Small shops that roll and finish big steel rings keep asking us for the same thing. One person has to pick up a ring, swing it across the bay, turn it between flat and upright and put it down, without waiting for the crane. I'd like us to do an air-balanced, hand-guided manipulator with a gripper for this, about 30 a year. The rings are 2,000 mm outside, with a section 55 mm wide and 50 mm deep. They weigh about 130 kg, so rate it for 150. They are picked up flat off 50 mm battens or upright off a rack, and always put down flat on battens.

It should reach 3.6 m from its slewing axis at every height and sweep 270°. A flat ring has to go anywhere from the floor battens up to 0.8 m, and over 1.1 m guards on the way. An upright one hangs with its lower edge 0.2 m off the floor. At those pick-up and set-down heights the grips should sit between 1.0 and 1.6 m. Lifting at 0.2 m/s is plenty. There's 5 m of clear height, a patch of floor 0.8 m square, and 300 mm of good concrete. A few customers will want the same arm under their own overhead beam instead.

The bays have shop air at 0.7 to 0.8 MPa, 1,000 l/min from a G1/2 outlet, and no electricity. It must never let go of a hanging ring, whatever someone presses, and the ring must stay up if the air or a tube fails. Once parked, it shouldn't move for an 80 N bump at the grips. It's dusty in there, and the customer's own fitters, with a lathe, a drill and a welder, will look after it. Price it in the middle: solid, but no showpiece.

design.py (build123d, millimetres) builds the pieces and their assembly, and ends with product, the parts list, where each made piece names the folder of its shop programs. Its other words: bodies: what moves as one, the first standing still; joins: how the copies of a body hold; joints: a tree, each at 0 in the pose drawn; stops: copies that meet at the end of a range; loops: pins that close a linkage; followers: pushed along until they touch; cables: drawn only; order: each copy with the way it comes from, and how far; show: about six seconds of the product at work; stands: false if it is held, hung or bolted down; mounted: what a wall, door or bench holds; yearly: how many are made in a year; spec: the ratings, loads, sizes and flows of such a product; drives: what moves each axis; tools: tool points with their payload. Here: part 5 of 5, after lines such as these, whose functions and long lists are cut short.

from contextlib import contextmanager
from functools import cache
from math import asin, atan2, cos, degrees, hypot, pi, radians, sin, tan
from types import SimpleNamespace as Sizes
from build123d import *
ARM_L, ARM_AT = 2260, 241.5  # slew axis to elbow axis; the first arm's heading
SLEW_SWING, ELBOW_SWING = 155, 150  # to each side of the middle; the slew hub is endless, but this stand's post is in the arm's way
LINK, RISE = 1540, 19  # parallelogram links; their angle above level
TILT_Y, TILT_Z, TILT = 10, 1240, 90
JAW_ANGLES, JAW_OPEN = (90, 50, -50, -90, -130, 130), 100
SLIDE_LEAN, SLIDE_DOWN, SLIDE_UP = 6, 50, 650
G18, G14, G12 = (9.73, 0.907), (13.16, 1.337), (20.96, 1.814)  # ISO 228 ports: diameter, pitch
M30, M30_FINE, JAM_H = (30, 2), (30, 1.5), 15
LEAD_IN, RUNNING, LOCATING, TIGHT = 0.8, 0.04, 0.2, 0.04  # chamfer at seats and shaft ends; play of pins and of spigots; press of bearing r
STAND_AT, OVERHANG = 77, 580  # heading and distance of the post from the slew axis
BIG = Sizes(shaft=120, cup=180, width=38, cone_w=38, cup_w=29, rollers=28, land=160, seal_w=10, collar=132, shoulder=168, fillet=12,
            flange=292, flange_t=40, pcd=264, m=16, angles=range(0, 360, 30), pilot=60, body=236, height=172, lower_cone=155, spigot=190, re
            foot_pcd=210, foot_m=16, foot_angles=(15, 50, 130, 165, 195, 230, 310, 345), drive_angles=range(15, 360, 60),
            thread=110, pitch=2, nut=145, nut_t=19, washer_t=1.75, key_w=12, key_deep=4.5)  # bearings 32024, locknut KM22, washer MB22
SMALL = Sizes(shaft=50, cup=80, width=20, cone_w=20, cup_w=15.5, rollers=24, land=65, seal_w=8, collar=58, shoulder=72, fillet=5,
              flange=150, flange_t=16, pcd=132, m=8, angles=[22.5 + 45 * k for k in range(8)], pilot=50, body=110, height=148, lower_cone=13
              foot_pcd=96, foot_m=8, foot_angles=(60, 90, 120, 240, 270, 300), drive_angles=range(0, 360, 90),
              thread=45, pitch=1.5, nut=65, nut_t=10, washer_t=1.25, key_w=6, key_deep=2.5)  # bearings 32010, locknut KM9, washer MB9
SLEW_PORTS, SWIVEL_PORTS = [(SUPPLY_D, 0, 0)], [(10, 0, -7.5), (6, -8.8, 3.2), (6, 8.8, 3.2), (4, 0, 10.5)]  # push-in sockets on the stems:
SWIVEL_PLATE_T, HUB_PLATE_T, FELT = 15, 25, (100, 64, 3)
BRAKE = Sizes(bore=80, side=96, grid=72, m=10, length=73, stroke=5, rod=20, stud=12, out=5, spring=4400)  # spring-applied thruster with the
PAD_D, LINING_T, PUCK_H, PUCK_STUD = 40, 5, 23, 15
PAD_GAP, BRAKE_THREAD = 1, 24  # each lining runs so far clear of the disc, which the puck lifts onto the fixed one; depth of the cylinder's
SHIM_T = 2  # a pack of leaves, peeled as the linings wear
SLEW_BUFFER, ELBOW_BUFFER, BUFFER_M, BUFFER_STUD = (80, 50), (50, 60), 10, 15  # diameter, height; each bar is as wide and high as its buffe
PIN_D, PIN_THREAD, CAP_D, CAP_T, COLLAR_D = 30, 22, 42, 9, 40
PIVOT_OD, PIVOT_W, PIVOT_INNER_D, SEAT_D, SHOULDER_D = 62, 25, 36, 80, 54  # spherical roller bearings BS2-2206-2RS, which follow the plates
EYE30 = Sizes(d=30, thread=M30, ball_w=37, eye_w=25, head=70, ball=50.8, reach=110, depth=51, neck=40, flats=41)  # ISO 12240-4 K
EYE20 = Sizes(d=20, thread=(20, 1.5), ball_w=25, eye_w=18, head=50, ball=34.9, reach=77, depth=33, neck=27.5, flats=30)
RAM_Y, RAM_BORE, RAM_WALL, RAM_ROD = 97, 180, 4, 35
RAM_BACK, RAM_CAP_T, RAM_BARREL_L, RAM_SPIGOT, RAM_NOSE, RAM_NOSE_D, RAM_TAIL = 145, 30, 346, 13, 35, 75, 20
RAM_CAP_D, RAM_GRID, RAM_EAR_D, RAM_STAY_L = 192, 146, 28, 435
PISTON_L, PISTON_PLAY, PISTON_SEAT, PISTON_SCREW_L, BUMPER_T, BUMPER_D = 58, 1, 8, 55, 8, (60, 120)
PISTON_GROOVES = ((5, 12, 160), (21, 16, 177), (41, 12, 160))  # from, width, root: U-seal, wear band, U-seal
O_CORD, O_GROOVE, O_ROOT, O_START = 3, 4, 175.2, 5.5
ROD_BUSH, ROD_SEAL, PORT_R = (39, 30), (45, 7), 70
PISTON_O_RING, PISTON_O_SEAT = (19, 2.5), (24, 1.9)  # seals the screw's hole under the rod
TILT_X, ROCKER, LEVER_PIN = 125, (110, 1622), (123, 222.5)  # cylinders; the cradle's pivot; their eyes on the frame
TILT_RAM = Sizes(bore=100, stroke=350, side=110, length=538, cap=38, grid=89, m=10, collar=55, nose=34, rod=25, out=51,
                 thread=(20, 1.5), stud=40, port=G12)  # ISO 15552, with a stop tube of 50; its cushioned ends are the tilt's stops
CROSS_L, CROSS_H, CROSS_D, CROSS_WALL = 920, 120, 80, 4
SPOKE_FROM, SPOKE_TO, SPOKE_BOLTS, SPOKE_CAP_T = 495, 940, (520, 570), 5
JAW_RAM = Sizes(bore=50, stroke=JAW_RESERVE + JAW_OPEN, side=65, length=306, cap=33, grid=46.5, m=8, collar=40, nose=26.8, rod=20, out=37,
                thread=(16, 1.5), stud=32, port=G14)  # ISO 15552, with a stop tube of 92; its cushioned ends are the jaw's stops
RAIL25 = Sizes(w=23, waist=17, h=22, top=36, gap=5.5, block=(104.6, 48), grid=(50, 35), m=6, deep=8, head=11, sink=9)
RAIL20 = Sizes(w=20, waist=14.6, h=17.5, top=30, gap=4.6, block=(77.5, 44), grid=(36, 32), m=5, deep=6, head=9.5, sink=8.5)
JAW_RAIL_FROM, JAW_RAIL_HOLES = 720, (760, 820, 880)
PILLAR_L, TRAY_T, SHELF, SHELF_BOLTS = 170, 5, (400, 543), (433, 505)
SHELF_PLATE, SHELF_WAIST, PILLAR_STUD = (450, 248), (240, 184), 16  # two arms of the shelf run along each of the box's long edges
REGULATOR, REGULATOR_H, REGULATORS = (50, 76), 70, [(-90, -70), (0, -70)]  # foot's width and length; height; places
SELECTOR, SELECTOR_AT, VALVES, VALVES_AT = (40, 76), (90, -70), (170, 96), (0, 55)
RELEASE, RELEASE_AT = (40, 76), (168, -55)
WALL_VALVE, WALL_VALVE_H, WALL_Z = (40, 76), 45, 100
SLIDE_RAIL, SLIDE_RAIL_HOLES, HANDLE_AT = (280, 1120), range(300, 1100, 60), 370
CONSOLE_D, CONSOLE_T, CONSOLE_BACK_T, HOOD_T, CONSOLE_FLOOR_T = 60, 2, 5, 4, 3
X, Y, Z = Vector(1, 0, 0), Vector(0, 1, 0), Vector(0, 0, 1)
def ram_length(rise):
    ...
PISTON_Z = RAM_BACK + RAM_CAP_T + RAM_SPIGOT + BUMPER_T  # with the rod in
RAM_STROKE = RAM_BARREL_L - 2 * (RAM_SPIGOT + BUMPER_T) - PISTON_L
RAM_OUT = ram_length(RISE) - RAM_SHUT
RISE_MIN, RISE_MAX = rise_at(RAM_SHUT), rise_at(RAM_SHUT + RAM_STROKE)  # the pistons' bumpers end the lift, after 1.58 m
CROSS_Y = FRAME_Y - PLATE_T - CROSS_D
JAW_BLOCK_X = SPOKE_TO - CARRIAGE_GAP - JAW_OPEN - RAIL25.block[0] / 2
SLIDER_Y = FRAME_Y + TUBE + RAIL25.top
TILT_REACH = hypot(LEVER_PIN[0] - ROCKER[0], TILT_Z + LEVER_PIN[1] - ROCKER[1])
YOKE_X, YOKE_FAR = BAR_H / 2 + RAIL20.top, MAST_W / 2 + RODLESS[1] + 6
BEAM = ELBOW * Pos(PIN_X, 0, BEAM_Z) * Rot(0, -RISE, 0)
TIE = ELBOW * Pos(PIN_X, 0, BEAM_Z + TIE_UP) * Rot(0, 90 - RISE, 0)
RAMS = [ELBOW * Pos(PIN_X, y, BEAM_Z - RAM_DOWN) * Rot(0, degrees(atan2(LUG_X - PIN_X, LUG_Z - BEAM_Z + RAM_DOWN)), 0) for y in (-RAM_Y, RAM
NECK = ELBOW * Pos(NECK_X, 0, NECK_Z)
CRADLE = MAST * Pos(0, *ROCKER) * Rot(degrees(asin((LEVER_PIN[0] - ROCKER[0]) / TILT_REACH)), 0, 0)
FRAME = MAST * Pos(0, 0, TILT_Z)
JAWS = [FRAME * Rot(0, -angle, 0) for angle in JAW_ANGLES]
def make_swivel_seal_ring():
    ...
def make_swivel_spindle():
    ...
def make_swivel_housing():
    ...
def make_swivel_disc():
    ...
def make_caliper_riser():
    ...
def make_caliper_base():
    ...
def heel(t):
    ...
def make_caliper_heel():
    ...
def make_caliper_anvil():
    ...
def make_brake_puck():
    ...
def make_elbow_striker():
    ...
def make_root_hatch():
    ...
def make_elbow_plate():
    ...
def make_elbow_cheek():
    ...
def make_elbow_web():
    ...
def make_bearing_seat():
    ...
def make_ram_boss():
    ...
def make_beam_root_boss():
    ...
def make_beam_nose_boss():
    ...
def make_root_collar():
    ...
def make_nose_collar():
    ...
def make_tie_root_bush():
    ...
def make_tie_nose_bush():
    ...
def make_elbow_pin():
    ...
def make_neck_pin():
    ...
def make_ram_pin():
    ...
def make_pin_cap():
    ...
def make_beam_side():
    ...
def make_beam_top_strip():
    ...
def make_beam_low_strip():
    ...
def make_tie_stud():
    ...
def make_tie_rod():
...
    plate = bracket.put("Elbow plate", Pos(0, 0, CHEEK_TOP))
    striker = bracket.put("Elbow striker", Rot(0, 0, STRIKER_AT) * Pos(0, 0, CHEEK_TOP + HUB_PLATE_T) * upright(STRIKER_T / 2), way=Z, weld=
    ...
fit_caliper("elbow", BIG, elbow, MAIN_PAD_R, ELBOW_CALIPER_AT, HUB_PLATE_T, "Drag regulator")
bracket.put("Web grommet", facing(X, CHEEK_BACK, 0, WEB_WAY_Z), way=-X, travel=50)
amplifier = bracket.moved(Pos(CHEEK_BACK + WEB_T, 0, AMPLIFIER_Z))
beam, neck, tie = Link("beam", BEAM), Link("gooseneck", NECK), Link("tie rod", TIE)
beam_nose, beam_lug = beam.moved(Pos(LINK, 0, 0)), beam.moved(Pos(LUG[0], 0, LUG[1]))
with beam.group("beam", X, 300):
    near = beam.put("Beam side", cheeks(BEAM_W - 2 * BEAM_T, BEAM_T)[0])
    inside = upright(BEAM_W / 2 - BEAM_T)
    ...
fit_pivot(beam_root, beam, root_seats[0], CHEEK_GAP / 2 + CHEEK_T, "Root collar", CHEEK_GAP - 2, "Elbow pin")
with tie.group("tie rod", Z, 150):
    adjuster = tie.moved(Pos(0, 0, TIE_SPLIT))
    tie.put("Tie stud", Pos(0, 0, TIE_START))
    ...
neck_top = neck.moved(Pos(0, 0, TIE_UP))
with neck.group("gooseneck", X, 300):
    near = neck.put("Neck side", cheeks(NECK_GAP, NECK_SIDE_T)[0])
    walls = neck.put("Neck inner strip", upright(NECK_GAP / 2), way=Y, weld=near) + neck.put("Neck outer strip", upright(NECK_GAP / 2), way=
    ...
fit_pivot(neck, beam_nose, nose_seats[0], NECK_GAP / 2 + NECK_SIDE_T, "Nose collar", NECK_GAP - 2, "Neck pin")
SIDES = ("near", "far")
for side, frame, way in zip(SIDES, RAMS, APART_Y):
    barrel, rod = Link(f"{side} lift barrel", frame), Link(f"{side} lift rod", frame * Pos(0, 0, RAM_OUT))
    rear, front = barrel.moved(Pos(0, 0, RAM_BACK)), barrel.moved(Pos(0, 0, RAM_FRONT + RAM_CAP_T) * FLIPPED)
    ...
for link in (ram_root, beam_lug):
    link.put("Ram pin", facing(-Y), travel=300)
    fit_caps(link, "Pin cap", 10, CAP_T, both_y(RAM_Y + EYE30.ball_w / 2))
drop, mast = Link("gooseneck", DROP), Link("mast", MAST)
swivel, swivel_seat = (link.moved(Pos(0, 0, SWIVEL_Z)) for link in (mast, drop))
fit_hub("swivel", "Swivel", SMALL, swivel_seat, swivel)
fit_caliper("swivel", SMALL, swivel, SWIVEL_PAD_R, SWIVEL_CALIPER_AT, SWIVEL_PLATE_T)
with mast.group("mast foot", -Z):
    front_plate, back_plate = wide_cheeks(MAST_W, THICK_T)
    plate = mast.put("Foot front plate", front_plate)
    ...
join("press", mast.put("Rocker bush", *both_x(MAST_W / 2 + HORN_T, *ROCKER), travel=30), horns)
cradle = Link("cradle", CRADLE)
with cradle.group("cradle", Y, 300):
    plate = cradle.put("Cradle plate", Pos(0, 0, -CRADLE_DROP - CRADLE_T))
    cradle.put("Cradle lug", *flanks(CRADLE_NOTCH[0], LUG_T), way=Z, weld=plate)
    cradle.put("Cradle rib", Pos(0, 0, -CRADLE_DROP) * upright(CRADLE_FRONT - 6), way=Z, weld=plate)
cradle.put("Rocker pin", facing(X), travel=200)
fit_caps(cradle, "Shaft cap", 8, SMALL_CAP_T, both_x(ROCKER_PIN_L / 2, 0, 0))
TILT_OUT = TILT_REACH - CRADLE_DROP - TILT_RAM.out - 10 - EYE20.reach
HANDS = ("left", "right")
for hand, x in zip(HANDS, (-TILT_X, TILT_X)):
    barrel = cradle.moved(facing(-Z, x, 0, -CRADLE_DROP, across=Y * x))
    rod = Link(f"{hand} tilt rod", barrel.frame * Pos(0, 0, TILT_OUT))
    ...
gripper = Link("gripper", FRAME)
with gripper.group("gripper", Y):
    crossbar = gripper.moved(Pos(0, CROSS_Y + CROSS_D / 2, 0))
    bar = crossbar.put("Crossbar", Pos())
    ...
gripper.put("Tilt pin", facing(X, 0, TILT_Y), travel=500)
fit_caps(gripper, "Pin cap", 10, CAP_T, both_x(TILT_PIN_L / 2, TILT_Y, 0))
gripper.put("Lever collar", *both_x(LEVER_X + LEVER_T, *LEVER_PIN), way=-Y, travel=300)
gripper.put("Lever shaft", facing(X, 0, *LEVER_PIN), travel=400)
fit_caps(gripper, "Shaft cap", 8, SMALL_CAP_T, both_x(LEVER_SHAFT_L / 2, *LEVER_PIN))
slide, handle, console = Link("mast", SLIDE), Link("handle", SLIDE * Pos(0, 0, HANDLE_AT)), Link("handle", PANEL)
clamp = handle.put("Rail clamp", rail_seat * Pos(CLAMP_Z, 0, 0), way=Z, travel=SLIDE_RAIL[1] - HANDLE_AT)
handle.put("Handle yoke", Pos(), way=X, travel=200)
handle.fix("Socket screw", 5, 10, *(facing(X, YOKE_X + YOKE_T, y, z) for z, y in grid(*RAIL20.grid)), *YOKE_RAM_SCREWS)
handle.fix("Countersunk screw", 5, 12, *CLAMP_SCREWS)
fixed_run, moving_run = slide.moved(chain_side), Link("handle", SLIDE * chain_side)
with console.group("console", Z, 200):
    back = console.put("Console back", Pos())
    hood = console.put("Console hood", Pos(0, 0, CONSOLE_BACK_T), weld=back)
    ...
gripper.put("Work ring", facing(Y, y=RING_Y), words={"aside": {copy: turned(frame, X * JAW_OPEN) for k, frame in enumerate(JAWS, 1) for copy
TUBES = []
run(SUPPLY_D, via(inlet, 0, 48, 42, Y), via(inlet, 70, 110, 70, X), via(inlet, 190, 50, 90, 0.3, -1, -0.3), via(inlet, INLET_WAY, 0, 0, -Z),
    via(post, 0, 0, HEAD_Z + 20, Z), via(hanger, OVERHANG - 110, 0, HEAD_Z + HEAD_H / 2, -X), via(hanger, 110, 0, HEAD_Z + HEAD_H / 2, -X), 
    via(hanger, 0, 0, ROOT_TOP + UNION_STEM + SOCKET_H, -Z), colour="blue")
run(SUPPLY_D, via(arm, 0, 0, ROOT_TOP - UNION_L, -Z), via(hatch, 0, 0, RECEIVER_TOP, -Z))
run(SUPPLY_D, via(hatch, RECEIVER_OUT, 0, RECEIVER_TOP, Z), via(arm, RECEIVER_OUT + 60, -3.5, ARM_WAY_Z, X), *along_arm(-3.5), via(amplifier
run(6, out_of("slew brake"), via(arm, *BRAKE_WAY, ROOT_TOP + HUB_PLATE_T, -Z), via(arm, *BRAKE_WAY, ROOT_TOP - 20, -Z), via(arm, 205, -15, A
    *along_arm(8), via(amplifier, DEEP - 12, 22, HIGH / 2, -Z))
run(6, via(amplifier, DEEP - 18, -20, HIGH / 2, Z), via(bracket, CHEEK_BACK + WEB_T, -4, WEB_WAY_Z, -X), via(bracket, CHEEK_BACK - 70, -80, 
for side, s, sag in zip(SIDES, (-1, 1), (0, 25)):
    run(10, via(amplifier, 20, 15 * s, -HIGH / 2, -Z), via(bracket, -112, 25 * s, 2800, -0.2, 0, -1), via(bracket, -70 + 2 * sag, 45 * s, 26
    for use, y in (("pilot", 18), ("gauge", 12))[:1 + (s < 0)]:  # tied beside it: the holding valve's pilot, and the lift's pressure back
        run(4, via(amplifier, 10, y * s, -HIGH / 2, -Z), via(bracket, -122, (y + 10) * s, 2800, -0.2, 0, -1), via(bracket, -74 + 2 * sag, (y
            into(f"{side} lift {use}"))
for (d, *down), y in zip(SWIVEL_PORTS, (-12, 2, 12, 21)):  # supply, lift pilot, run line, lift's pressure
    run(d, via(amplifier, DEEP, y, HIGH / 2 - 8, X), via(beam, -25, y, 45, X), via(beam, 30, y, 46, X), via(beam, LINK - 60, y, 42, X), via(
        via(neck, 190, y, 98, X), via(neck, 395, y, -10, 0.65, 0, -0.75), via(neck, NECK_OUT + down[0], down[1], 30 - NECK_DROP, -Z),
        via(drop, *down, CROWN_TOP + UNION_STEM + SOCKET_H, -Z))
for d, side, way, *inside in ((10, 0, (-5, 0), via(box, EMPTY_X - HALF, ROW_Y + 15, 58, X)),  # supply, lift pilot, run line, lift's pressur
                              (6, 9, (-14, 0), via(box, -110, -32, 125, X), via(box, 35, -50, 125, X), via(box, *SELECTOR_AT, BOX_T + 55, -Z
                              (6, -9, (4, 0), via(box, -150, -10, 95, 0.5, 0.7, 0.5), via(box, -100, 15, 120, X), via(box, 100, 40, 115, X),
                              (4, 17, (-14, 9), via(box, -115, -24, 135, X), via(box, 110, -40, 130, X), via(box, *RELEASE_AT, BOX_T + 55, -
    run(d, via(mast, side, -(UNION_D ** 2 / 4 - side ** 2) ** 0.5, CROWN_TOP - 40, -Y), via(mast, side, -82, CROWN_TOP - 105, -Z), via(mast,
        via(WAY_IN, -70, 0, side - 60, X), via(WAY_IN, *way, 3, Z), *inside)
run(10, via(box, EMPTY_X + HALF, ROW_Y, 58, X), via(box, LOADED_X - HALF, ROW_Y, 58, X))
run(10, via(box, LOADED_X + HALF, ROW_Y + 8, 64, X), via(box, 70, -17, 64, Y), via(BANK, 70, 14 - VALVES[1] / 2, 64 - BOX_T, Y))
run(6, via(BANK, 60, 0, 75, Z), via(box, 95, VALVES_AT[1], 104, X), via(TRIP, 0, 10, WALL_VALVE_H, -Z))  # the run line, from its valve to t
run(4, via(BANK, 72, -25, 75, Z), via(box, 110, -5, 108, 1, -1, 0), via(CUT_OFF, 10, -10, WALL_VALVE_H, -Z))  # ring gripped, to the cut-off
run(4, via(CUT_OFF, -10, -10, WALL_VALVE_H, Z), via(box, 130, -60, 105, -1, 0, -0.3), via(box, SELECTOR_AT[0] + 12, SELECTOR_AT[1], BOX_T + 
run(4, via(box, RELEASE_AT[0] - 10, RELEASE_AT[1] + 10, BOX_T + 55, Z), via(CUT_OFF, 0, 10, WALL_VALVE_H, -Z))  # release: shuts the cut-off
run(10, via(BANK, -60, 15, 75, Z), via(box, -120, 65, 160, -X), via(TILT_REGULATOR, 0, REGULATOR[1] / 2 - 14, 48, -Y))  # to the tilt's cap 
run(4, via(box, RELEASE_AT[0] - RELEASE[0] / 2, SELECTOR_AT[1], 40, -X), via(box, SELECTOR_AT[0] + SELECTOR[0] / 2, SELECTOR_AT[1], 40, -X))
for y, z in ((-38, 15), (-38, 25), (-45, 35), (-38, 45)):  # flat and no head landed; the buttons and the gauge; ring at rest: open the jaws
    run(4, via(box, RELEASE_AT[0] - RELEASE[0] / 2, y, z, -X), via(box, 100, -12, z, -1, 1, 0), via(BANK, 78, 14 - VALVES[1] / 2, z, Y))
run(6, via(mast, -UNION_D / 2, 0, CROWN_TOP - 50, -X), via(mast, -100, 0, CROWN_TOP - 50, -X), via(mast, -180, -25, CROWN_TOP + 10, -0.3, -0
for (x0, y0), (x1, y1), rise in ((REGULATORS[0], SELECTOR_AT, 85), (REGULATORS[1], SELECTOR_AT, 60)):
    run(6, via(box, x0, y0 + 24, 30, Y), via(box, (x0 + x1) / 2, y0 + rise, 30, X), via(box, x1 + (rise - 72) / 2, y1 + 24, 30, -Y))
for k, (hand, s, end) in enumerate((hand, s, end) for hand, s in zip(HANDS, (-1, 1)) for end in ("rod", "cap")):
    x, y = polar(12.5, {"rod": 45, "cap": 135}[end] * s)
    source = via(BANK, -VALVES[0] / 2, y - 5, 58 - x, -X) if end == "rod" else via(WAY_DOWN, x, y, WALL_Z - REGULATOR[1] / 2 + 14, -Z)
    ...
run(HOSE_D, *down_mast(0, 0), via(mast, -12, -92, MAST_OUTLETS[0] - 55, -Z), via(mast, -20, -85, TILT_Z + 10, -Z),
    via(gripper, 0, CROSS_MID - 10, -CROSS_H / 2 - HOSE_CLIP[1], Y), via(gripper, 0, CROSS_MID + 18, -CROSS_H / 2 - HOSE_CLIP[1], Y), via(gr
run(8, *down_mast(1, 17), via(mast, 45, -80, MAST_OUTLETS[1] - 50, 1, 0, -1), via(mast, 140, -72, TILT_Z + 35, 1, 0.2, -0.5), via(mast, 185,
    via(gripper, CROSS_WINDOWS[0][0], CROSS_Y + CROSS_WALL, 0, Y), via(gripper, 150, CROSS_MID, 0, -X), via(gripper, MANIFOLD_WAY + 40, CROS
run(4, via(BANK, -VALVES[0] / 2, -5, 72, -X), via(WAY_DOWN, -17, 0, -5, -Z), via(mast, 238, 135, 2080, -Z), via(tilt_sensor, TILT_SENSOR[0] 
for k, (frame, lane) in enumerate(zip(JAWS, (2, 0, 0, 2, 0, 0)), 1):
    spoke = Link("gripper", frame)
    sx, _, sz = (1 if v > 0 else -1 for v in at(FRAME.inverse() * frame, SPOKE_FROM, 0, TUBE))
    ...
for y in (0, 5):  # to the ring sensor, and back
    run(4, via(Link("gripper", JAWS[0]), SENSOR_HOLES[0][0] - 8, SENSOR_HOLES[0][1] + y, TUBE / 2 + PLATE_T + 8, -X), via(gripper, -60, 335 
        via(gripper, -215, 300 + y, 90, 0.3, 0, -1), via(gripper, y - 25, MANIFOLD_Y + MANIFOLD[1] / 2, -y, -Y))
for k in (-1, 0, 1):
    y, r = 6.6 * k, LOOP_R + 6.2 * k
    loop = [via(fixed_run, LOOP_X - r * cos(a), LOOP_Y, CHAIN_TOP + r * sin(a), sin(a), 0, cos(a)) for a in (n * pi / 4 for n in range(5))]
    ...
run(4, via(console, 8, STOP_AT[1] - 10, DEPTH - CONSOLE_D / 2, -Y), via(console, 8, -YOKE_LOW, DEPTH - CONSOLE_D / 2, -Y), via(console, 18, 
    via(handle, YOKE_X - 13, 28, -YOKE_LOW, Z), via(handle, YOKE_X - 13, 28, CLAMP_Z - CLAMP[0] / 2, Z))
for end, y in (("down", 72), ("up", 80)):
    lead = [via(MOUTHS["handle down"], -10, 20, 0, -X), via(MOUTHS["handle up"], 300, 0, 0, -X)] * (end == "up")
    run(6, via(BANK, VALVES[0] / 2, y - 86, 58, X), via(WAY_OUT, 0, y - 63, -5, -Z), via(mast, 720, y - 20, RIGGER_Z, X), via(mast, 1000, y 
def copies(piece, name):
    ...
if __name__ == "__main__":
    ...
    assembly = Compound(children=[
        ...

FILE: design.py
        *copies(make_union_body(), "Slew union body"),  # Slew union body
        *copies(union_stem(BIG, HUB_PLATE_T, SLEW_PORTS), "Slew union stem"),  # Slew union stem
        *copies(socket_screw(5, 16), "Socket screw M5x16"),  # Socket screw M5x16
        *copies(make_brake_cylinder(), "Brake cylinder"),  # Brake cylinder
        *copies(make_brake_rod(), "Brake rod"),  # Brake rod
        *copies(make_caliper_base(), "Caliper base"),  # Caliper base
        *copies(countersunk_screw(10, 35), "Countersunk screw M10x35"),  # Countersunk screw M10x35
        *copies(make_brake_puck(), "Brake puck"),  # Brake puck
        *copies(ring(PAD_D - 1, 0, LINING_T), "Brake lining"),  # Brake lining
        *copies(make_caliper_heel(), "Caliper heel"),  # Caliper heel
        *copies(heel(SHIM_T), "Caliper shim"),  # Caliper shim
        *copies(make_caliper_anvil(), "Caliper anvil"),  # Caliper anvil
        *copies(socket_screw(10, 80), "Socket screw M10x80"),  # Socket screw M10x80
        *copies(push_in_elbow(G18, 6), "Elbow G1_8"),  # Elbow G1_8
        *copies(make_caliper_riser(), "Caliper riser"),  # Caliper riser
        *copies(socket_screw(10, 55), "Socket screw M10x55"),  # Socket screw M10x55
        *copies(make_root_hatch(), "Root hatch"),  # Root hatch
        *copies(make_receiver(), "Receiver"),  # Receiver
        *copies(button_screw(6, 12), "Button screw M6x12"),  # Button screw M6x12
        *copies(stop_buffer(*ELBOW_BUFFER), "Stop buffer"),  # Stop buffer
        *copies(make_elbow_plate(), "Elbow plate"),  # Elbow plate
        *copies(make_elbow_striker(), "Elbow striker"),  # Elbow striker
        *copies(make_elbow_cheek(), "Elbow cheek"),  # Elbow cheek
        *copies(make_elbow_web(), "Elbow web"),  # Elbow web
        *copies(make_bearing_seat(), "Bearing seat"),  # Bearing seat
        *copies(make_ram_boss(), "Ram boss"),  # Ram boss
        *copies(ring(*FELT), "Felt ring"),  # Felt ring
        *copies(make_drag_regulator(), "Drag regulator"),  # Drag regulator
        *copies(grommet(*GROMMETS["Web grommet"]), "Web grommet"),  # Web grommet
        *copies(make_amplifier(), "Flow amplifier"),  # Flow amplifier
        *copies(socket_screw(6, 16), "Socket screw M6x16"),  # Socket screw M6x16
        *copies(make_beam_side(), "Beam side"),  # Beam side
        *copies(make_beam_low_strip(), "Beam low strip"),  # Beam low strip
        *copies(make_beam_top_strip(), "Beam top strip"),  # Beam top strip
        *copies(make_beam_root_boss(), "Beam root boss"),  # Beam root boss
        *copies(make_beam_nose_boss(), "Beam nose boss"),  # Beam nose boss
        *copies(make_root_collar(), "Root collar"),  # Root collar
        *copies(make_pivot_outer_ring(), "Pivot outer ring"),  # Pivot outer ring
        *copies(ring(PIVOT_INNER_D, PIN_D, PIVOT_W), "Pivot inner ring"),  # Pivot inner ring
        *copies(make_elbow_pin(), "Elbow pin"),  # Elbow pin
        *copies(make_pin_cap(), "Pin cap"),  # Pin cap
        *copies(countersunk_screw(10, 25), "Countersunk screw M10x25"),  # Countersunk screw M10x25
        *copies(make_tie_stud(), "Tie stud"),  # Tie stud
        *copies(nut(30, JAM_H), "Jam nut M30 fine"),  # Jam nut M30 fine
        *copies(make_tie_sleeve(), "Tie sleeve"),  # Tie sleeve
        *copies(make_tie_rod(), "Tie rod"),  # Tie rod
        *copies(nut(30, JAM_H), "Jam nut M30"),  # Jam nut M30
        *copies(rod_end(EYE30), "Large rod end"),  # Large rod end
        *copies(rod_end_ball(EYE30), "Large rod end ball"),  # Large rod end ball
        *copies(make_tie_root_bush(), "Tie root bush"),  # Tie root bush
        *copies(make_neck_side(), "Neck side"),  # Neck side
        *copies(make_neck_inner_strip(), "Neck inner strip"),  # Neck inner strip
        *copies(make_neck_outer_strip(), "Neck outer strip"),  # Neck outer strip
        *copies(make_drop_flange(), "Drop flange"),  # Drop flange
        *copies(make_nose_collar(), "Nose collar"),  # Nose collar
        *copies(make_neck_pin(), "Neck pin"),  # Neck pin
        *copies(make_tie_nose_bush(), "Tie nose bush"),  # Tie nose bush
        *copies(make_ram_rear_cap(), "Ram rear cap"),  # Ram rear cap
        *copies(o_ring(175, O_CORD), "Cap O-ring"),  # Cap O-ring
        *copies(make_ram_barrel(), "Ram barrel"),  # Ram barrel
        *copies(make_ram_piston(), "Ram piston"),  # Ram piston
        *copies(lip_seal(PISTON_GROOVES[0][2], RAM_BORE + 2.4, 11.5), "Piston seal"),  # Piston seal
        *copies(ring(RAM_BORE - 0.1, PISTON_GROOVES[1][2], 15.8), "Wear band"),  # Wear band
        *copies(make_ram_bumper(), "Ram bumper"),  # Ram bumper
        *copies(o_ring(*PISTON_O_RING), "Piston O-ring"),  # Piston O-ring
        *copies(make_ram_rod(), "Ram rod"),  # Ram rod
        *copies(socket_screw(16, 55), "Socket screw M16x55"),  # Socket screw M16x55
        *copies(make_ram_front_cap(), "Ram front cap"),  # Ram front cap
        *copies(ring(ROD_BUSH[0] + TIGHT, RAM_ROD, ROD_BUSH[1]), "Rod bush"),  # Rod bush
        *copies(lip_seal(RAM_ROD - 1.2, ROD_SEAL[0] + 0.2, ROD_SEAL[1]), "Rod seal"),  # Rod seal
        *copies(stud(12, 435), "Stud M12x435"),  # Stud M12x435
        *copies(nut(12, NUT_H[12]), "Nut M12"),  # Nut M12
        *copies(make_ram_stud(), "Ram stud"),  # Ram stud
        *copies(make_holding_valve(), "Holding valve"),  # Holding valve
        *copies(make_silencer(), "Silencer"),  # Silencer
        *copies(make_ram_pin(), "Ram pin"),  # Ram pin
        *copies(make_drop_tube(), "Drop tube"),  # Drop tube
        *copies(make_drop_foot(), "Drop foot"),  # Drop foot
        *copies(hexagon_bolt(12, 40), "Bolt M12x40"),  # Bolt M12x40
        *copies(lock_nut(12), "Lock nut M12"),  # Lock nut M12
        *copies(make_swivel_housing(), "Swivel housing"),  # Swivel housing
        *copies(taper_cup(SMALL), "Swivel bearing cup"),  # Swivel bearing cup
        *copies(taper_cone(SMALL), "Swivel bearing cone"),  # Swivel bearing cone
        *copies(lip_seal(SMALL.land - 1, SMALL.cup + 0.4, SMALL.seal_w), "Swivel seal"),  # Swivel seal
        *copies(make_swivel_seal_ring(), "Swivel seal ring"),  # Swivel seal ring
        *copies(make_swivel_spindle(), "Swivel spindle"),  # Swivel spindle
        *copies(tab_washer(SMALL), "Swivel tab washer"),  # Swivel tab washer
        *copies(slotted_nut(SMALL), "Swivel locknut"),  # Swivel locknut
        *copies(make_swivel_disc(), "Swivel disc"),  # Swivel disc
        *copies(socket_screw(8, 30), "Socket screw M8x30"),  # Socket screw M8x30
        *copies(make_crown_plate(), "Crown plate"),  # Crown plate
        *copies(make_crown_cheek(), "Crown cheek"),  # Crown cheek
        *copies(socket_screw(8, 25), "Socket screw M8x25"),  # Socket screw M8x25
        *copies(make_union_body(), "Union body"),  # Union body
        *copies(union_stem(SMALL, SWIVEL_PLATE_T, SWIVEL_PORTS), "Union stem"),  # Union stem
        *copies(socket_screw(10, 45), "Socket screw M10x45"),  # Socket screw M10x45
        *copies(make_mast(), "Mast"),  # Mast

        *copies(spacer_sleeve(*SLEEVES["Sleeve M10"]), "Sleeve M10"),  # Sleeve M10
        *copies(make_crown_shim(), "Crown shim"),  # Crown shim
        *copies(hexagon_bolt(10, 100), "Bolt M10x100"),  # Bolt M10x100
        *copies(lock_nut(10), "Lock nut M10"),  # Lock nut M10
        *copies(make_foot_front_plate(), "Foot front plate"),  # Foot front plate
        *copies(make_distance_tube(), "Distance tube"),  # Distance tube
        *copies(make_fork_cheek(), "Fork cheek"),  # Fork cheek
        *copies(make_foot_back_plate(), "Foot back plate"),  # Foot back plate
        *copies(flanged_bush(30, 34 + TIGHT, 16, 42, 2), "Tilt bush"),  # Tilt bush
        *copies(make_foot_shim(), "Foot shim"),  # Foot shim
        *copies(grommet(*GROMMETS["Mast grommet"]), "Mast grommet"),  # Mast grommet
        *copies(make_cradle_horn(), "Cradle horn"),  # Cradle horn
        *copies(flanged_bush(20, 23 + TIGHT, 11.5, 30, 1.5), "Rocker bush"),  # Rocker bush
        *copies(make_cradle_plate(), "Cradle plate"),  # Cradle plate
        *copies(make_cradle_lug(), "Cradle lug"),  # Cradle lug
        *copies(make_cradle_rib(), "Cradle rib"),  # Cradle rib
        *copies(make_rocker_pin(), "Rocker pin"),  # Rocker pin
        *copies(make_shaft_cap(), "Shaft cap"),  # Shaft cap
        *copies(countersunk_screw(8, 20), "Countersunk screw M8x20"),  # Countersunk screw M8x20
        *copies(iso_cylinder(TILT_RAM, stays=True), "Tilt cylinder"),  # Tilt cylinder
        *copies(iso_rod(TILT_RAM), "Tilt piston rod"),  # Tilt piston rod
        *copies(make_tilt_sensor(), "Tilt sensor"),  # Tilt sensor
        *copies(socket_screw(10, 25), "Socket screw M10x25"),  # Socket screw M10x25
        *copies(nut(20, 10), "Thin nut M20x1.5"),  # Thin nut M20x1.5
        *copies(rod_end(EYE20), "Small rod end"),  # Small rod end
        *copies(rod_end_ball(EYE20), "Small rod end ball"),  # Small rod end ball
        *copies(push_in_elbow(G12, 10), "Elbow G1_2"),  # Elbow G1_2
        *copies(make_outrigger(), "Outrigger"),  # Outrigger
        *copies(make_tee_plate(), "Tee plate"),  # Tee plate
        *copies(make_handle_post(), "Handle post"),  # Handle post
        *copies(make_knee_plate(), "Knee plate"),  # Knee plate
        *copies(make_slide_tube(), "Slide tube"),  # Slide tube
        *copies(make_outrider_plate(), "Outrider plate"),  # Outrider plate
        *copies(grommet(*GROMMETS["Handle grommet"]), "Handle grommet"),  # Handle grommet
        *copies(make_tube_clip(), "Tube clip"),  # Tube clip
        *copies(socket_screw(3, 6), "Socket screw M3x6"),  # Socket screw M3x6
        *copies(make_box_shelf(), "Box shelf"),  # Box shelf
        *copies(make_shelf_cheek(), "Shelf cheek"),  # Shelf cheek
        *copies(make_shelf_shim(), "Shelf shim"),  # Shelf shim
        *copies(make_control_box(), "Control box"),  # Control box
        *copies(grommet(*GROMMETS["Box grommet"]), "Box grommet"),  # Box grommet
        *copies(pillar(6, PILLAR_L, PILLAR_STUD), "Box pillar"),  # Box pillar
        *copies(lock_nut(6), "Lock nut M6"),  # Lock nut M6
        *copies(make_box_rail(), "Box rail"),  # Box rail
        *copies(footed_valve(REGULATOR, REGULATOR_H, 36), "Pressure regulator"),  # Pressure regulator
        *copies(footed_valve(SELECTOR, 55), "Selector valve"),  # Selector valve
        *copies(footed_valve(VALVES, 75), "Valve bank"),  # Valve bank
        *copies(socket_screw(5, 12), "Socket screw M5x12"),  # Socket screw M5x12
        *copies(footed_valve(RELEASE, 55), "Release block"),  # Release block
        *copies(footed_valve(WALL_VALVE, WALL_VALVE_H), "Cut-off valve"),  # Cut-off valve
        *copies(footed_valve(WALL_VALVE, WALL_VALVE_H), "Pressure trip"),  # Pressure trip
        *copies(footed_valve(REGULATOR, REGULATOR_H, 36), "Tilt regulator"),  # Tilt regulator
        *copies(nut(5, NUT_H[5]), "Nut M5"),  # Nut M5
        *copies(make_box_lid(), "Box lid"),  # Box lid
        *copies(make_crossbar(), "Crossbar"),  # Crossbar
        *copies(make_crossbar_cap(), "Crossbar cap"),  # Crossbar cap
        *copies(make_tilt_lever(), "Tilt lever"),  # Tilt lever
        *copies(make_saddle(), "Saddle"),  # Saddle
        *copies(make_crossbar_cover(), "Crossbar cover"),  # Crossbar cover
        *copies(socket_screw(4, 10), "Socket screw M4x10"),  # Socket screw M4x10
        *copies(make_manifold(), "Manifold"),  # Manifold
        *copies(make_hose_clip(), "Hose clip"),  # Hose clip
        *copies(socket_screw(4, 35), "Socket screw M4x35"),  # Socket screw M4x35
        *copies(make_frame_upright(), "Frame upright"),  # Frame upright
        *copies(spacer_sleeve(*SLEEVES["Sleeve M8"]), "Sleeve M8"),  # Sleeve M8
        *copies(hexagon_bolt(8, 75), "Bolt M8x75"),  # Bolt M8x75
        *copies(lock_nut(8), "Lock nut M8"),  # Lock nut M8
        *copies(make_frame_rung(), "Frame rung"),  # Frame rung
        *copies(make_corner_plate(), "Corner plate"),  # Corner plate
        *copies(make_spoke(), "Spoke"),  # Spoke
        *copies(make_spoke_stop(), "Spoke stop"),  # Spoke stop
        *copies(spacer_sleeve(*SLEEVES["Sleeve M6"]), "Sleeve M6"),  # Sleeve M6
        *copies(make_jaw_foot(), "Jaw foot"),  # Jaw foot
        *copies(iso_cylinder(JAW_RAM, stays=False), "Jaw cylinder"),  # Jaw cylinder
        *copies(make_sensor_cover(), "Sensor cover"),  # Sensor cover
        *copies(make_jaw_sensor(), "Jaw sensor"),  # Jaw sensor
        *copies(iso_rod(JAW_RAM), "Jaw piston rod"),  # Jaw piston rod
        *copies(socket_screw(8, 20), "Socket screw M8x20"),  # Socket screw M8x20
        *copies(push_in_elbow(G14, 6), "Elbow G1_4"),  # Elbow G1_4
        *copies(carriage(RAIL25), "Jaw carriage"),  # Jaw carriage
        *copies(profile_rail(RAIL25, JAW_RAIL_FROM, SPOKE_TO, JAW_RAIL_HOLES), "Jaw rail"),  # Jaw rail
        *copies(socket_screw(6, 70), "Socket screw M6x70"),  # Socket screw M6x70
        *copies(make_rod_collar(), "Rod collar"),  # Rod collar
        *copies(make_jaw_slider(), "Jaw slider"),  # Jaw slider
        *copies(make_jaw_rod_plate(), "Jaw rod plate"),  # Jaw rod plate
        *copies(make_jaw_cheek(), "Jaw cheek"),  # Jaw cheek
        *copies(make_jaw_pad_plate(), "Jaw pad plate"),  # Jaw pad plate
        *copies(make_jaw_face_plate(), "Jaw face plate"),  # Jaw face plate
        *copies(make_jaw_bar(), "Jaw bar"),  # Jaw bar
        *copies(button_screw(5, 12), "Button screw M5x12"),  # Button screw M5x12
        *copies(make_landing_feeler(), "Landing feeler"),  # Landing feeler
        *copies(socket_screw(4, 16), "Socket screw M4x16"),  # Socket screw M4x16
        *copies(make_jaw_pad(), "Jaw pad"),  # Jaw pad
        *copies(button_screw(5, 10), "Button screw M5x10"),  # Button screw M5x10
        *copies(countersunk_screw(6, 20), "Countersunk screw M6x20"),  # Countersunk screw M6x20
        *copies(ring(30, 17, 3), "Washer M16"),  # Washer M16
        *copies(nut(16, NUT_H[16]), "Nut M16x1.5"),  # Nut M16x1.5
        *copies(make_anvil_pad_plate(), "Anvil pad plate"),  # Anvil pad plate
        *copies(make_anvil_cheek(), "Anvil cheek"),  # Anvil cheek
        *copies(make_anvil_shim(), "Anvil shim"),  # Anvil shim
        *copies(make_star_knob(), "Star knob"),  # Star knob
        *copies(make_ring_sensor(), "Ring sensor"),  # Ring sensor
        *copies(socket_screw(4, 20), "Socket screw M4x20"),  # Socket screw M4x20
        *copies(make_brace_plate(), "Brace plate"),  # Brace plate
        *copies(make_splice_plate(), "Splice plate"),  # Splice plate
        *copies(make_tilt_pin(), "Tilt pin"),  # Tilt pin
        *copies(make_lever_collar(), "Lever collar"),  # Lever collar
        *copies(make_lever_shaft(), "Lever shaft"),  # Lever shaft
        *copies(carriage(RAIL20), "Handle carriage"),  # Handle carriage
        *copies(profile_rail(RAIL20, *SLIDE_RAIL, SLIDE_RAIL_HOLES), "Handle rail"),  # Handle rail
        *copies(make_end_stop(), "End stop"),  # End stop
        *copies(make_rail_clamp(), "Rail clamp"),  # Rail clamp
        *copies(countersunk_screw(5, 12), "Countersunk screw M5x12"),  # Countersunk screw M5x12
        *copies(socket_screw(5, 25), "Socket screw M5x25"),  # Socket screw M5x25
        *copies(make_rodless_body(), "Rodless cylinder"),  # Rodless cylinder
        *copies(make_rodless_slider(), "Rodless slider"),  # Rodless slider
        *copies(socket_screw(5, 30), "Socket screw M5x30"),  # Socket screw M5x30
        *copies(make_handle_yoke(), "Handle yoke"),  # Handle yoke
        *copies(socket_screw(5, 10), "Socket screw M5x10"),  # Socket screw M5x10
        *copies(ring(10, 5.3, 8), "Trough spacer"),  # Trough spacer
        *copies(make_fixed_trough(), "Fixed trough"),  # Fixed trough
        *copies(button_screw(5, 16), "Button screw M5x16"),  # Button screw M5x16
        *copies(make_moving_trough(), "Moving trough"),  # Moving trough
        *copies(button_screw(5, 8), "Button screw M5x8"),  # Button screw M5x8
        *copies(make_console_back(), "Console back"),  # Console back
        *copies(make_console_hood(), "Console hood"),  # Console hood
        *copies(make_console_floor(), "Console floor"),  # Console floor
        *copies(make_console_guard(), "Console guard"),  # Console guard
        *copies(make_grip_tube(), "Grip tube"),  # Grip tube
        *copies(make_grip(), "Grip"),  # Grip
        *copies(pillar(5, CONSOLE_D, CONSOLE_BACK_T), "Console pillar"),  # Console pillar
        *copies(make_console_face(), "Console face"),  # Console face
        *copies(panel_valve(22, 8, lever=10), "Hand valve"),  # Hand valve
        *copies(panel_valve(22, 8, lever=10), "Park selector"),  # Park selector
        *copies(panel_valve(22, 8), "Release button"),  # Release button
        *copies(panel_valve(40, 28), "Stop button"),  # Stop button
        *copies(panel_valve(40, 14), "Gauge"),  # Gauge
        *copies(ring(28, 22, 3.5), "Panel nut"),  # Panel nut
        *copies(make_work_ring(), "Work ring"),  # Work ring
    ])


def joint(name, kind, on, moves, frame, axis, limits=None, **words):
    return {"name": name, "type": kind, "on": on, "moves": moves, "at": at(frame), "axis": turned(frame, axis), **({"range": limits} if limits else {}), **words}


def pinned(first, second, frame, axis):
    return {"between": [first, second], "at": at(frame), "axis": turned(frame, axis)}


def thrust(bore, rod=0):
    """Newtons at the rated 0.7 MPa."""
    return 0.7 * pi * (bore ** 2 - rod ** 2) / 4


def lifted(rise):
    return {"near lift stroke": ram_length(rise) - ram_length(RISE)}


SLEW_RANGE = [STAND_AT + 180 - ARM_AT + s * SLEW_SWING for s in (-1, 1)]
ELBOW_RANGE = [ARM_AT - 360 + s * ELBOW_SWING for s in (-1, 1)]
TILT_ARM = ((LEVER_PIN[0] - TILT_Y) * (ROCKER[1] - TILT_Z - LEVER_PIN[1]) + LEVER_PIN[1] * (LEVER_PIN[0] - ROCKER[0])) / TILT_REACH / 1000
TILT_TORQUE = round(2 * thrust(TILT_RAM.bore, TILT_RAM.rod) * TILT_ARM)
JAW_NAMES = [f"jaw {k}" for k in range(1, len(JAWS) + 1)]
PAYLOAD = 150

product = {
    "name": "Pneumatic load manipulator with ring gripper",
    "yearly": 30,
    "pieces": PIECES,
    "bodies": BODIES,
    "joins": JOINS,

    "joints": [
        joint("slew", "hinge", "stand", "first arm", slew.frame, Z, SLEW_RANGE),
        joint("elbow", "hinge", "first arm", "bracket", elbow.frame, Z, ELBOW_RANGE),
        joint("lift", "hinge", "bracket", "beam", BEAM, -Y, [RISE_MIN - RISE, RISE_MAX - RISE]),
        joint("neck pivot", "hinge", "beam", "gooseneck", NECK, -Y),
        joint("tie pivot", "hinge", "bracket", "tie rod", TIE, -Y),
        *(joint(f"{side} lift eye", "hinge", "bracket", f"{side} lift barrel", frame, -Y) for side, frame in zip(SIDES, RAMS)),
        *(joint(f"{side} lift stroke", "slide", f"{side} lift barrel", f"{side} lift rod", frame, Z, [-RAM_OUT, RAM_STROKE - RAM_OUT]) for side, frame in zip(SIDES, RAMS)),
        joint("swivel", "hinge", "gooseneck", "mast", swivel.frame, Z),
        joint("tilt", "hinge", "mast", "gripper", FRAME * Pos(0, TILT_Y, 0), -X, [0, TILT]),
        joint("rocker", "hinge", "mast", "cradle", CRADLE, X),
        *(joint(f"{hand} tilt stroke", "slide", "cradle", f"{hand} tilt rod", CRADLE * Pos(x, 0, 0), -Z, [-TILT_OUT, TILT_RAM.stroke - TILT_OUT]) for hand, x in zip(HANDS, (-TILT_X, TILT_X))),
        # With no ring in it, a jaw shuts 8 mm further, to its cylinder's end; its range starts on the ring
        *(joint(name, "slide", "gripper", name, frame * Pos(JAW_BLOCK_X, SLIDER_Y, 0), X, [0, JAW_OPEN]) for name, frame in zip(JAW_NAMES, JAWS)),
        joint("handle", "slide", "mast", "handle", handle.frame * Pos(YOKE_X, 0, 0), Z, [-SLIDE_DOWN, SLIDE_UP], holds_by=[*clamp, "Handle rail-1"]),
        *(joint(f"{name} brake", "slide", brake.link.body, f"{name} brake", brake.link.frame, Z, [0, 2 * PAD_GAP]) for name, brake in BRAKES.items()),
        *(joint(f"{name} disc", "slide", plate.on, f"{name} disc", plate.frame, Z, [0, PAD_GAP]) for name, plate in DISCS.items()),
    ],
    "followers": [{"joint": f"{name} disc", "between": [plate.plate, BRAKES[name].moving], "toward": -1} for name, plate in DISCS.items()],
    "loops": [
        pinned("tie rod", "gooseneck", neck_top.frame, Y),
        *(pinned(f"{side} lift rod", "beam", beam_lug.frame * Pos(0, y, 0), Y) for side, y in zip(SIDES, (-RAM_Y, RAM_Y))),
        *(pinned(f"{hand} tilt rod", "gripper", FRAME * Pos(x, *LEVER_PIN), X) for hand, x in zip(HANDS, (-TILT_X, TILT_X))),
    ],
    "stops": [
        *({"joint": "slew", "at": limit, "between": [side, buffer]} for limit, side, buffer in zip(SLEW_RANGE, ARM_SIDES, SLEW_BUFFERS[::-1])),
        *({"joint": "elbow", "at": limit, "between": [*striker, buffer]} for limit, buffer in zip(ELBOW_RANGE, ELBOW_BUFFERS[::-1])),
        {"joint": "near lift stroke", "at": -RAM_OUT, "between": ["Ram bumper-1", "Ram rear cap-1"]},
        {"joint": "near lift stroke", "at": RAM_STROKE - RAM_OUT, "between": ["Ram bumper-2", "Ram front cap-1"]},
        *({"joint": name, "at": JAW_OPEN, "between": [f"Jaw piston rod-{k}", f"Jaw cylinder-{k}"]} for k, name in enumerate(JAW_NAMES, 1)),
        *({"joint": f"{name} disc", "at": limit, "between": [plate.plate, other]} for name, plate in DISCS.items() for limit, other in ((0, plate.screw), (PAD_GAP, BRAKES[name].fixed))),
    ],
    "drives": [
        *({"joint": f"{side} lift stroke", "by": [f"Ram barrel-{k}", f"Ram piston-{k}"], "rated": round(thrust(RAM_BORE)), "peak": round(thrust(RAM_BORE)), "speed": 40}
          for k, side in enumerate(SIDES, 1)),
        {"joint": "tilt", "by": ["Tilt cylinder-1", "Tilt piston rod-1"], "rated": TILT_TORQUE, "peak": TILT_TORQUE, "speed": 15},
        *({"joint": name, "by": [f"Jaw cylinder-{k}", f"Jaw piston rod-{k}"], "rated": round(thrust(JAW_RAM.bore, JAW_RAM.rod)), "peak": round(thrust(JAW_RAM.bore)), "speed": 60}
          for k, name in enumerate(JAW_NAMES, 1)),
        {"joint": "handle", "by": ["Rodless cylinder-1", "Rodless slider-1"], "rated": round(thrust(25)), "peak": round(thrust(25)), "speed": 150},
        *({"joint": f"{name} brake", "by": brake.unit, "rated": BRAKE.spring, "peak": BRAKE.spring, "speed": 20} for name, brake in BRAKES.items()),
    ],
    "tools": [{"on": "Crossbar-1", "at": at(FRAME, 0, PAD_Y), "payload_kg": PAYLOAD}],
    # The machine runs on shop air alone: one rail, 0.7 MPa, 900 l/min at most, from the service unit's G1/2 inlet (shut-off valve, filter regulator, check valve).
    # Rail: 16 mm up the post, through the slew union, the 5 l receiver and the elbow to the flow amplifier (0.02 MPa lost at full lifting speed); on from there, 10 mm,
    #   through the swivel union to the control box.
    # Run line: the detented park selector, behind the stop button, pilots a normally closed 3/2 valve. Its 6 mm line passes the pressure trip, and releases the swivel's
    #   spring brake and, back through the union, those of elbow and slew. Park, stop or a lost tube vents it, and the brakes go on. The elbow's drag regulator is turned
    #   down until that caliper drags enough to keep the loaded arm from creeping.
    # Failing supply: the check valve traps the receiver's air, which bleeds off at 0.003 MPa a second. The trip vents the run line at 0.65 MPa, some 10 s before the rail
    #   is down to the 0.62 that the rated load needs: the holding valves shut on a balanced load, and the brakes go on. It is reset by turning to park and back.
    # Lift: one precision regulator for the empty tool and one for the load; the selector valve gives one of them, by a 6 mm pilot, to the amplifier, which feeds
    #   both cylinders by 10 mm tubes. The holding valve in each cylinder's port is open only while run line and lift pilot both have pressure (two-pressure valve in the
    #   amplifier's base, 4 mm pilots), and shuts by itself if its own tube bursts. So park, stop and the trip block the lift too.
    # Gripping: the selector on the console shuts the jaws (bistable 5/2 valve, the manifold with its check valves, two 6 mm tubes a cylinder). The ring sensor and the six
    #   jaw sensors lie in series (4 mm), fed by the jaws-shut line: when the ring is in and every hook has passed behind it, their signal goes through the open cut-off
    #   valve and selects the loaded pressure.
    # Releasing: the six landing feelers and the tilt's position valve lie in series (4 mm), fed likewise, and enable the release block only while the gripper is flat and
    #   no jaw head stands on anything. Both release buttons, held together, then shut the cut-off valve, which vents the selector's loaded pilot, and pilot it to empty.
    #   The amplifier's exhaust throttle lets the ring sink at 250 mm/s at most, so a hanging ring keeps the cylinders at the loaded pressure. That pressure comes from the
    #   near cylinder's port, by a 4 mm line through the union's fourth passage, to the gauge and the release block, which opens the jaws only while it lies within
    #   0.03 MPa of the empty tool's: the ring itself is then carried. Letting go of a button before that, or a head that lands, selects the loaded pressure again.
    #   Once the jaws-open line has pressure, it keeps the cut-off valve shut and the selector on empty, through the release block's shuttle valve.
    # Tilt: 5/3 valve with closed centre, two 10 mm tubes a cylinder. The tilt regulator gives the cap sides 0.25 MPa, so the throttled rod sides see 0.72 MPa at most with
    #   the rated load; their holding valves open (4 mm pilots, at rail pressure) only while the tilt is worked.
    # Handle slide: 5/3 valve with pressure centre, which keeps both ends of the cylinder filled, two 6 mm tubes. The rail clamp's springs hold the console against 600 N;
    #   air from either outlet of the slide's selector opens it.
    # Console: the stop button vents the supply of all its valves, so lift, tilt and slide stand, the jaws stay shut and the brakes go on.
    "cables": TUBES,
    "order": ORDER,
    "show": [
        {"move": lifted(33), "seconds": 1},
        {"move": {"slew": 20, "elbow": -50, "swivel": 70}, "seconds": 1.5},
        {"move": {"tilt": TILT, **lifted(RISE)}, "seconds": 1.5},
        {"move": {"handle": 550, **lifted(-11)}, "seconds": 1.2},
        {"move": {name: JAW_OPEN for name in JAW_NAMES}, "seconds": 0.8},
    ],
    "stands": False,
    "mounted": ANCHORS,
    "spec": {
        "grams": 1380000,  # an estimate: 650 kg of arm and tool, 600 of stand, 130 of ring
        "loads": [{"on": "Crossbar-1", "newtons": round(9.81 * PAYLOAD), "way": [0, 0, -1], "at": at(FRAME, 0, CROSS_Y + CROSS_D)}, *({"in": f"Ram barrel-{k}", "bar": 7} for k in (1, 2))],
        "flows": [{"of": "air", "bar": 7, "bore": 7, "in": at(frame, RAM_CAP_D / 2 + 10, 0, RAM_BACK + RAM_CAP_T / 2), "out": at(frame, PORT_R, 0, PISTON_Z - BUMPER_T / 2)} for frame in RAMS],
    },
}
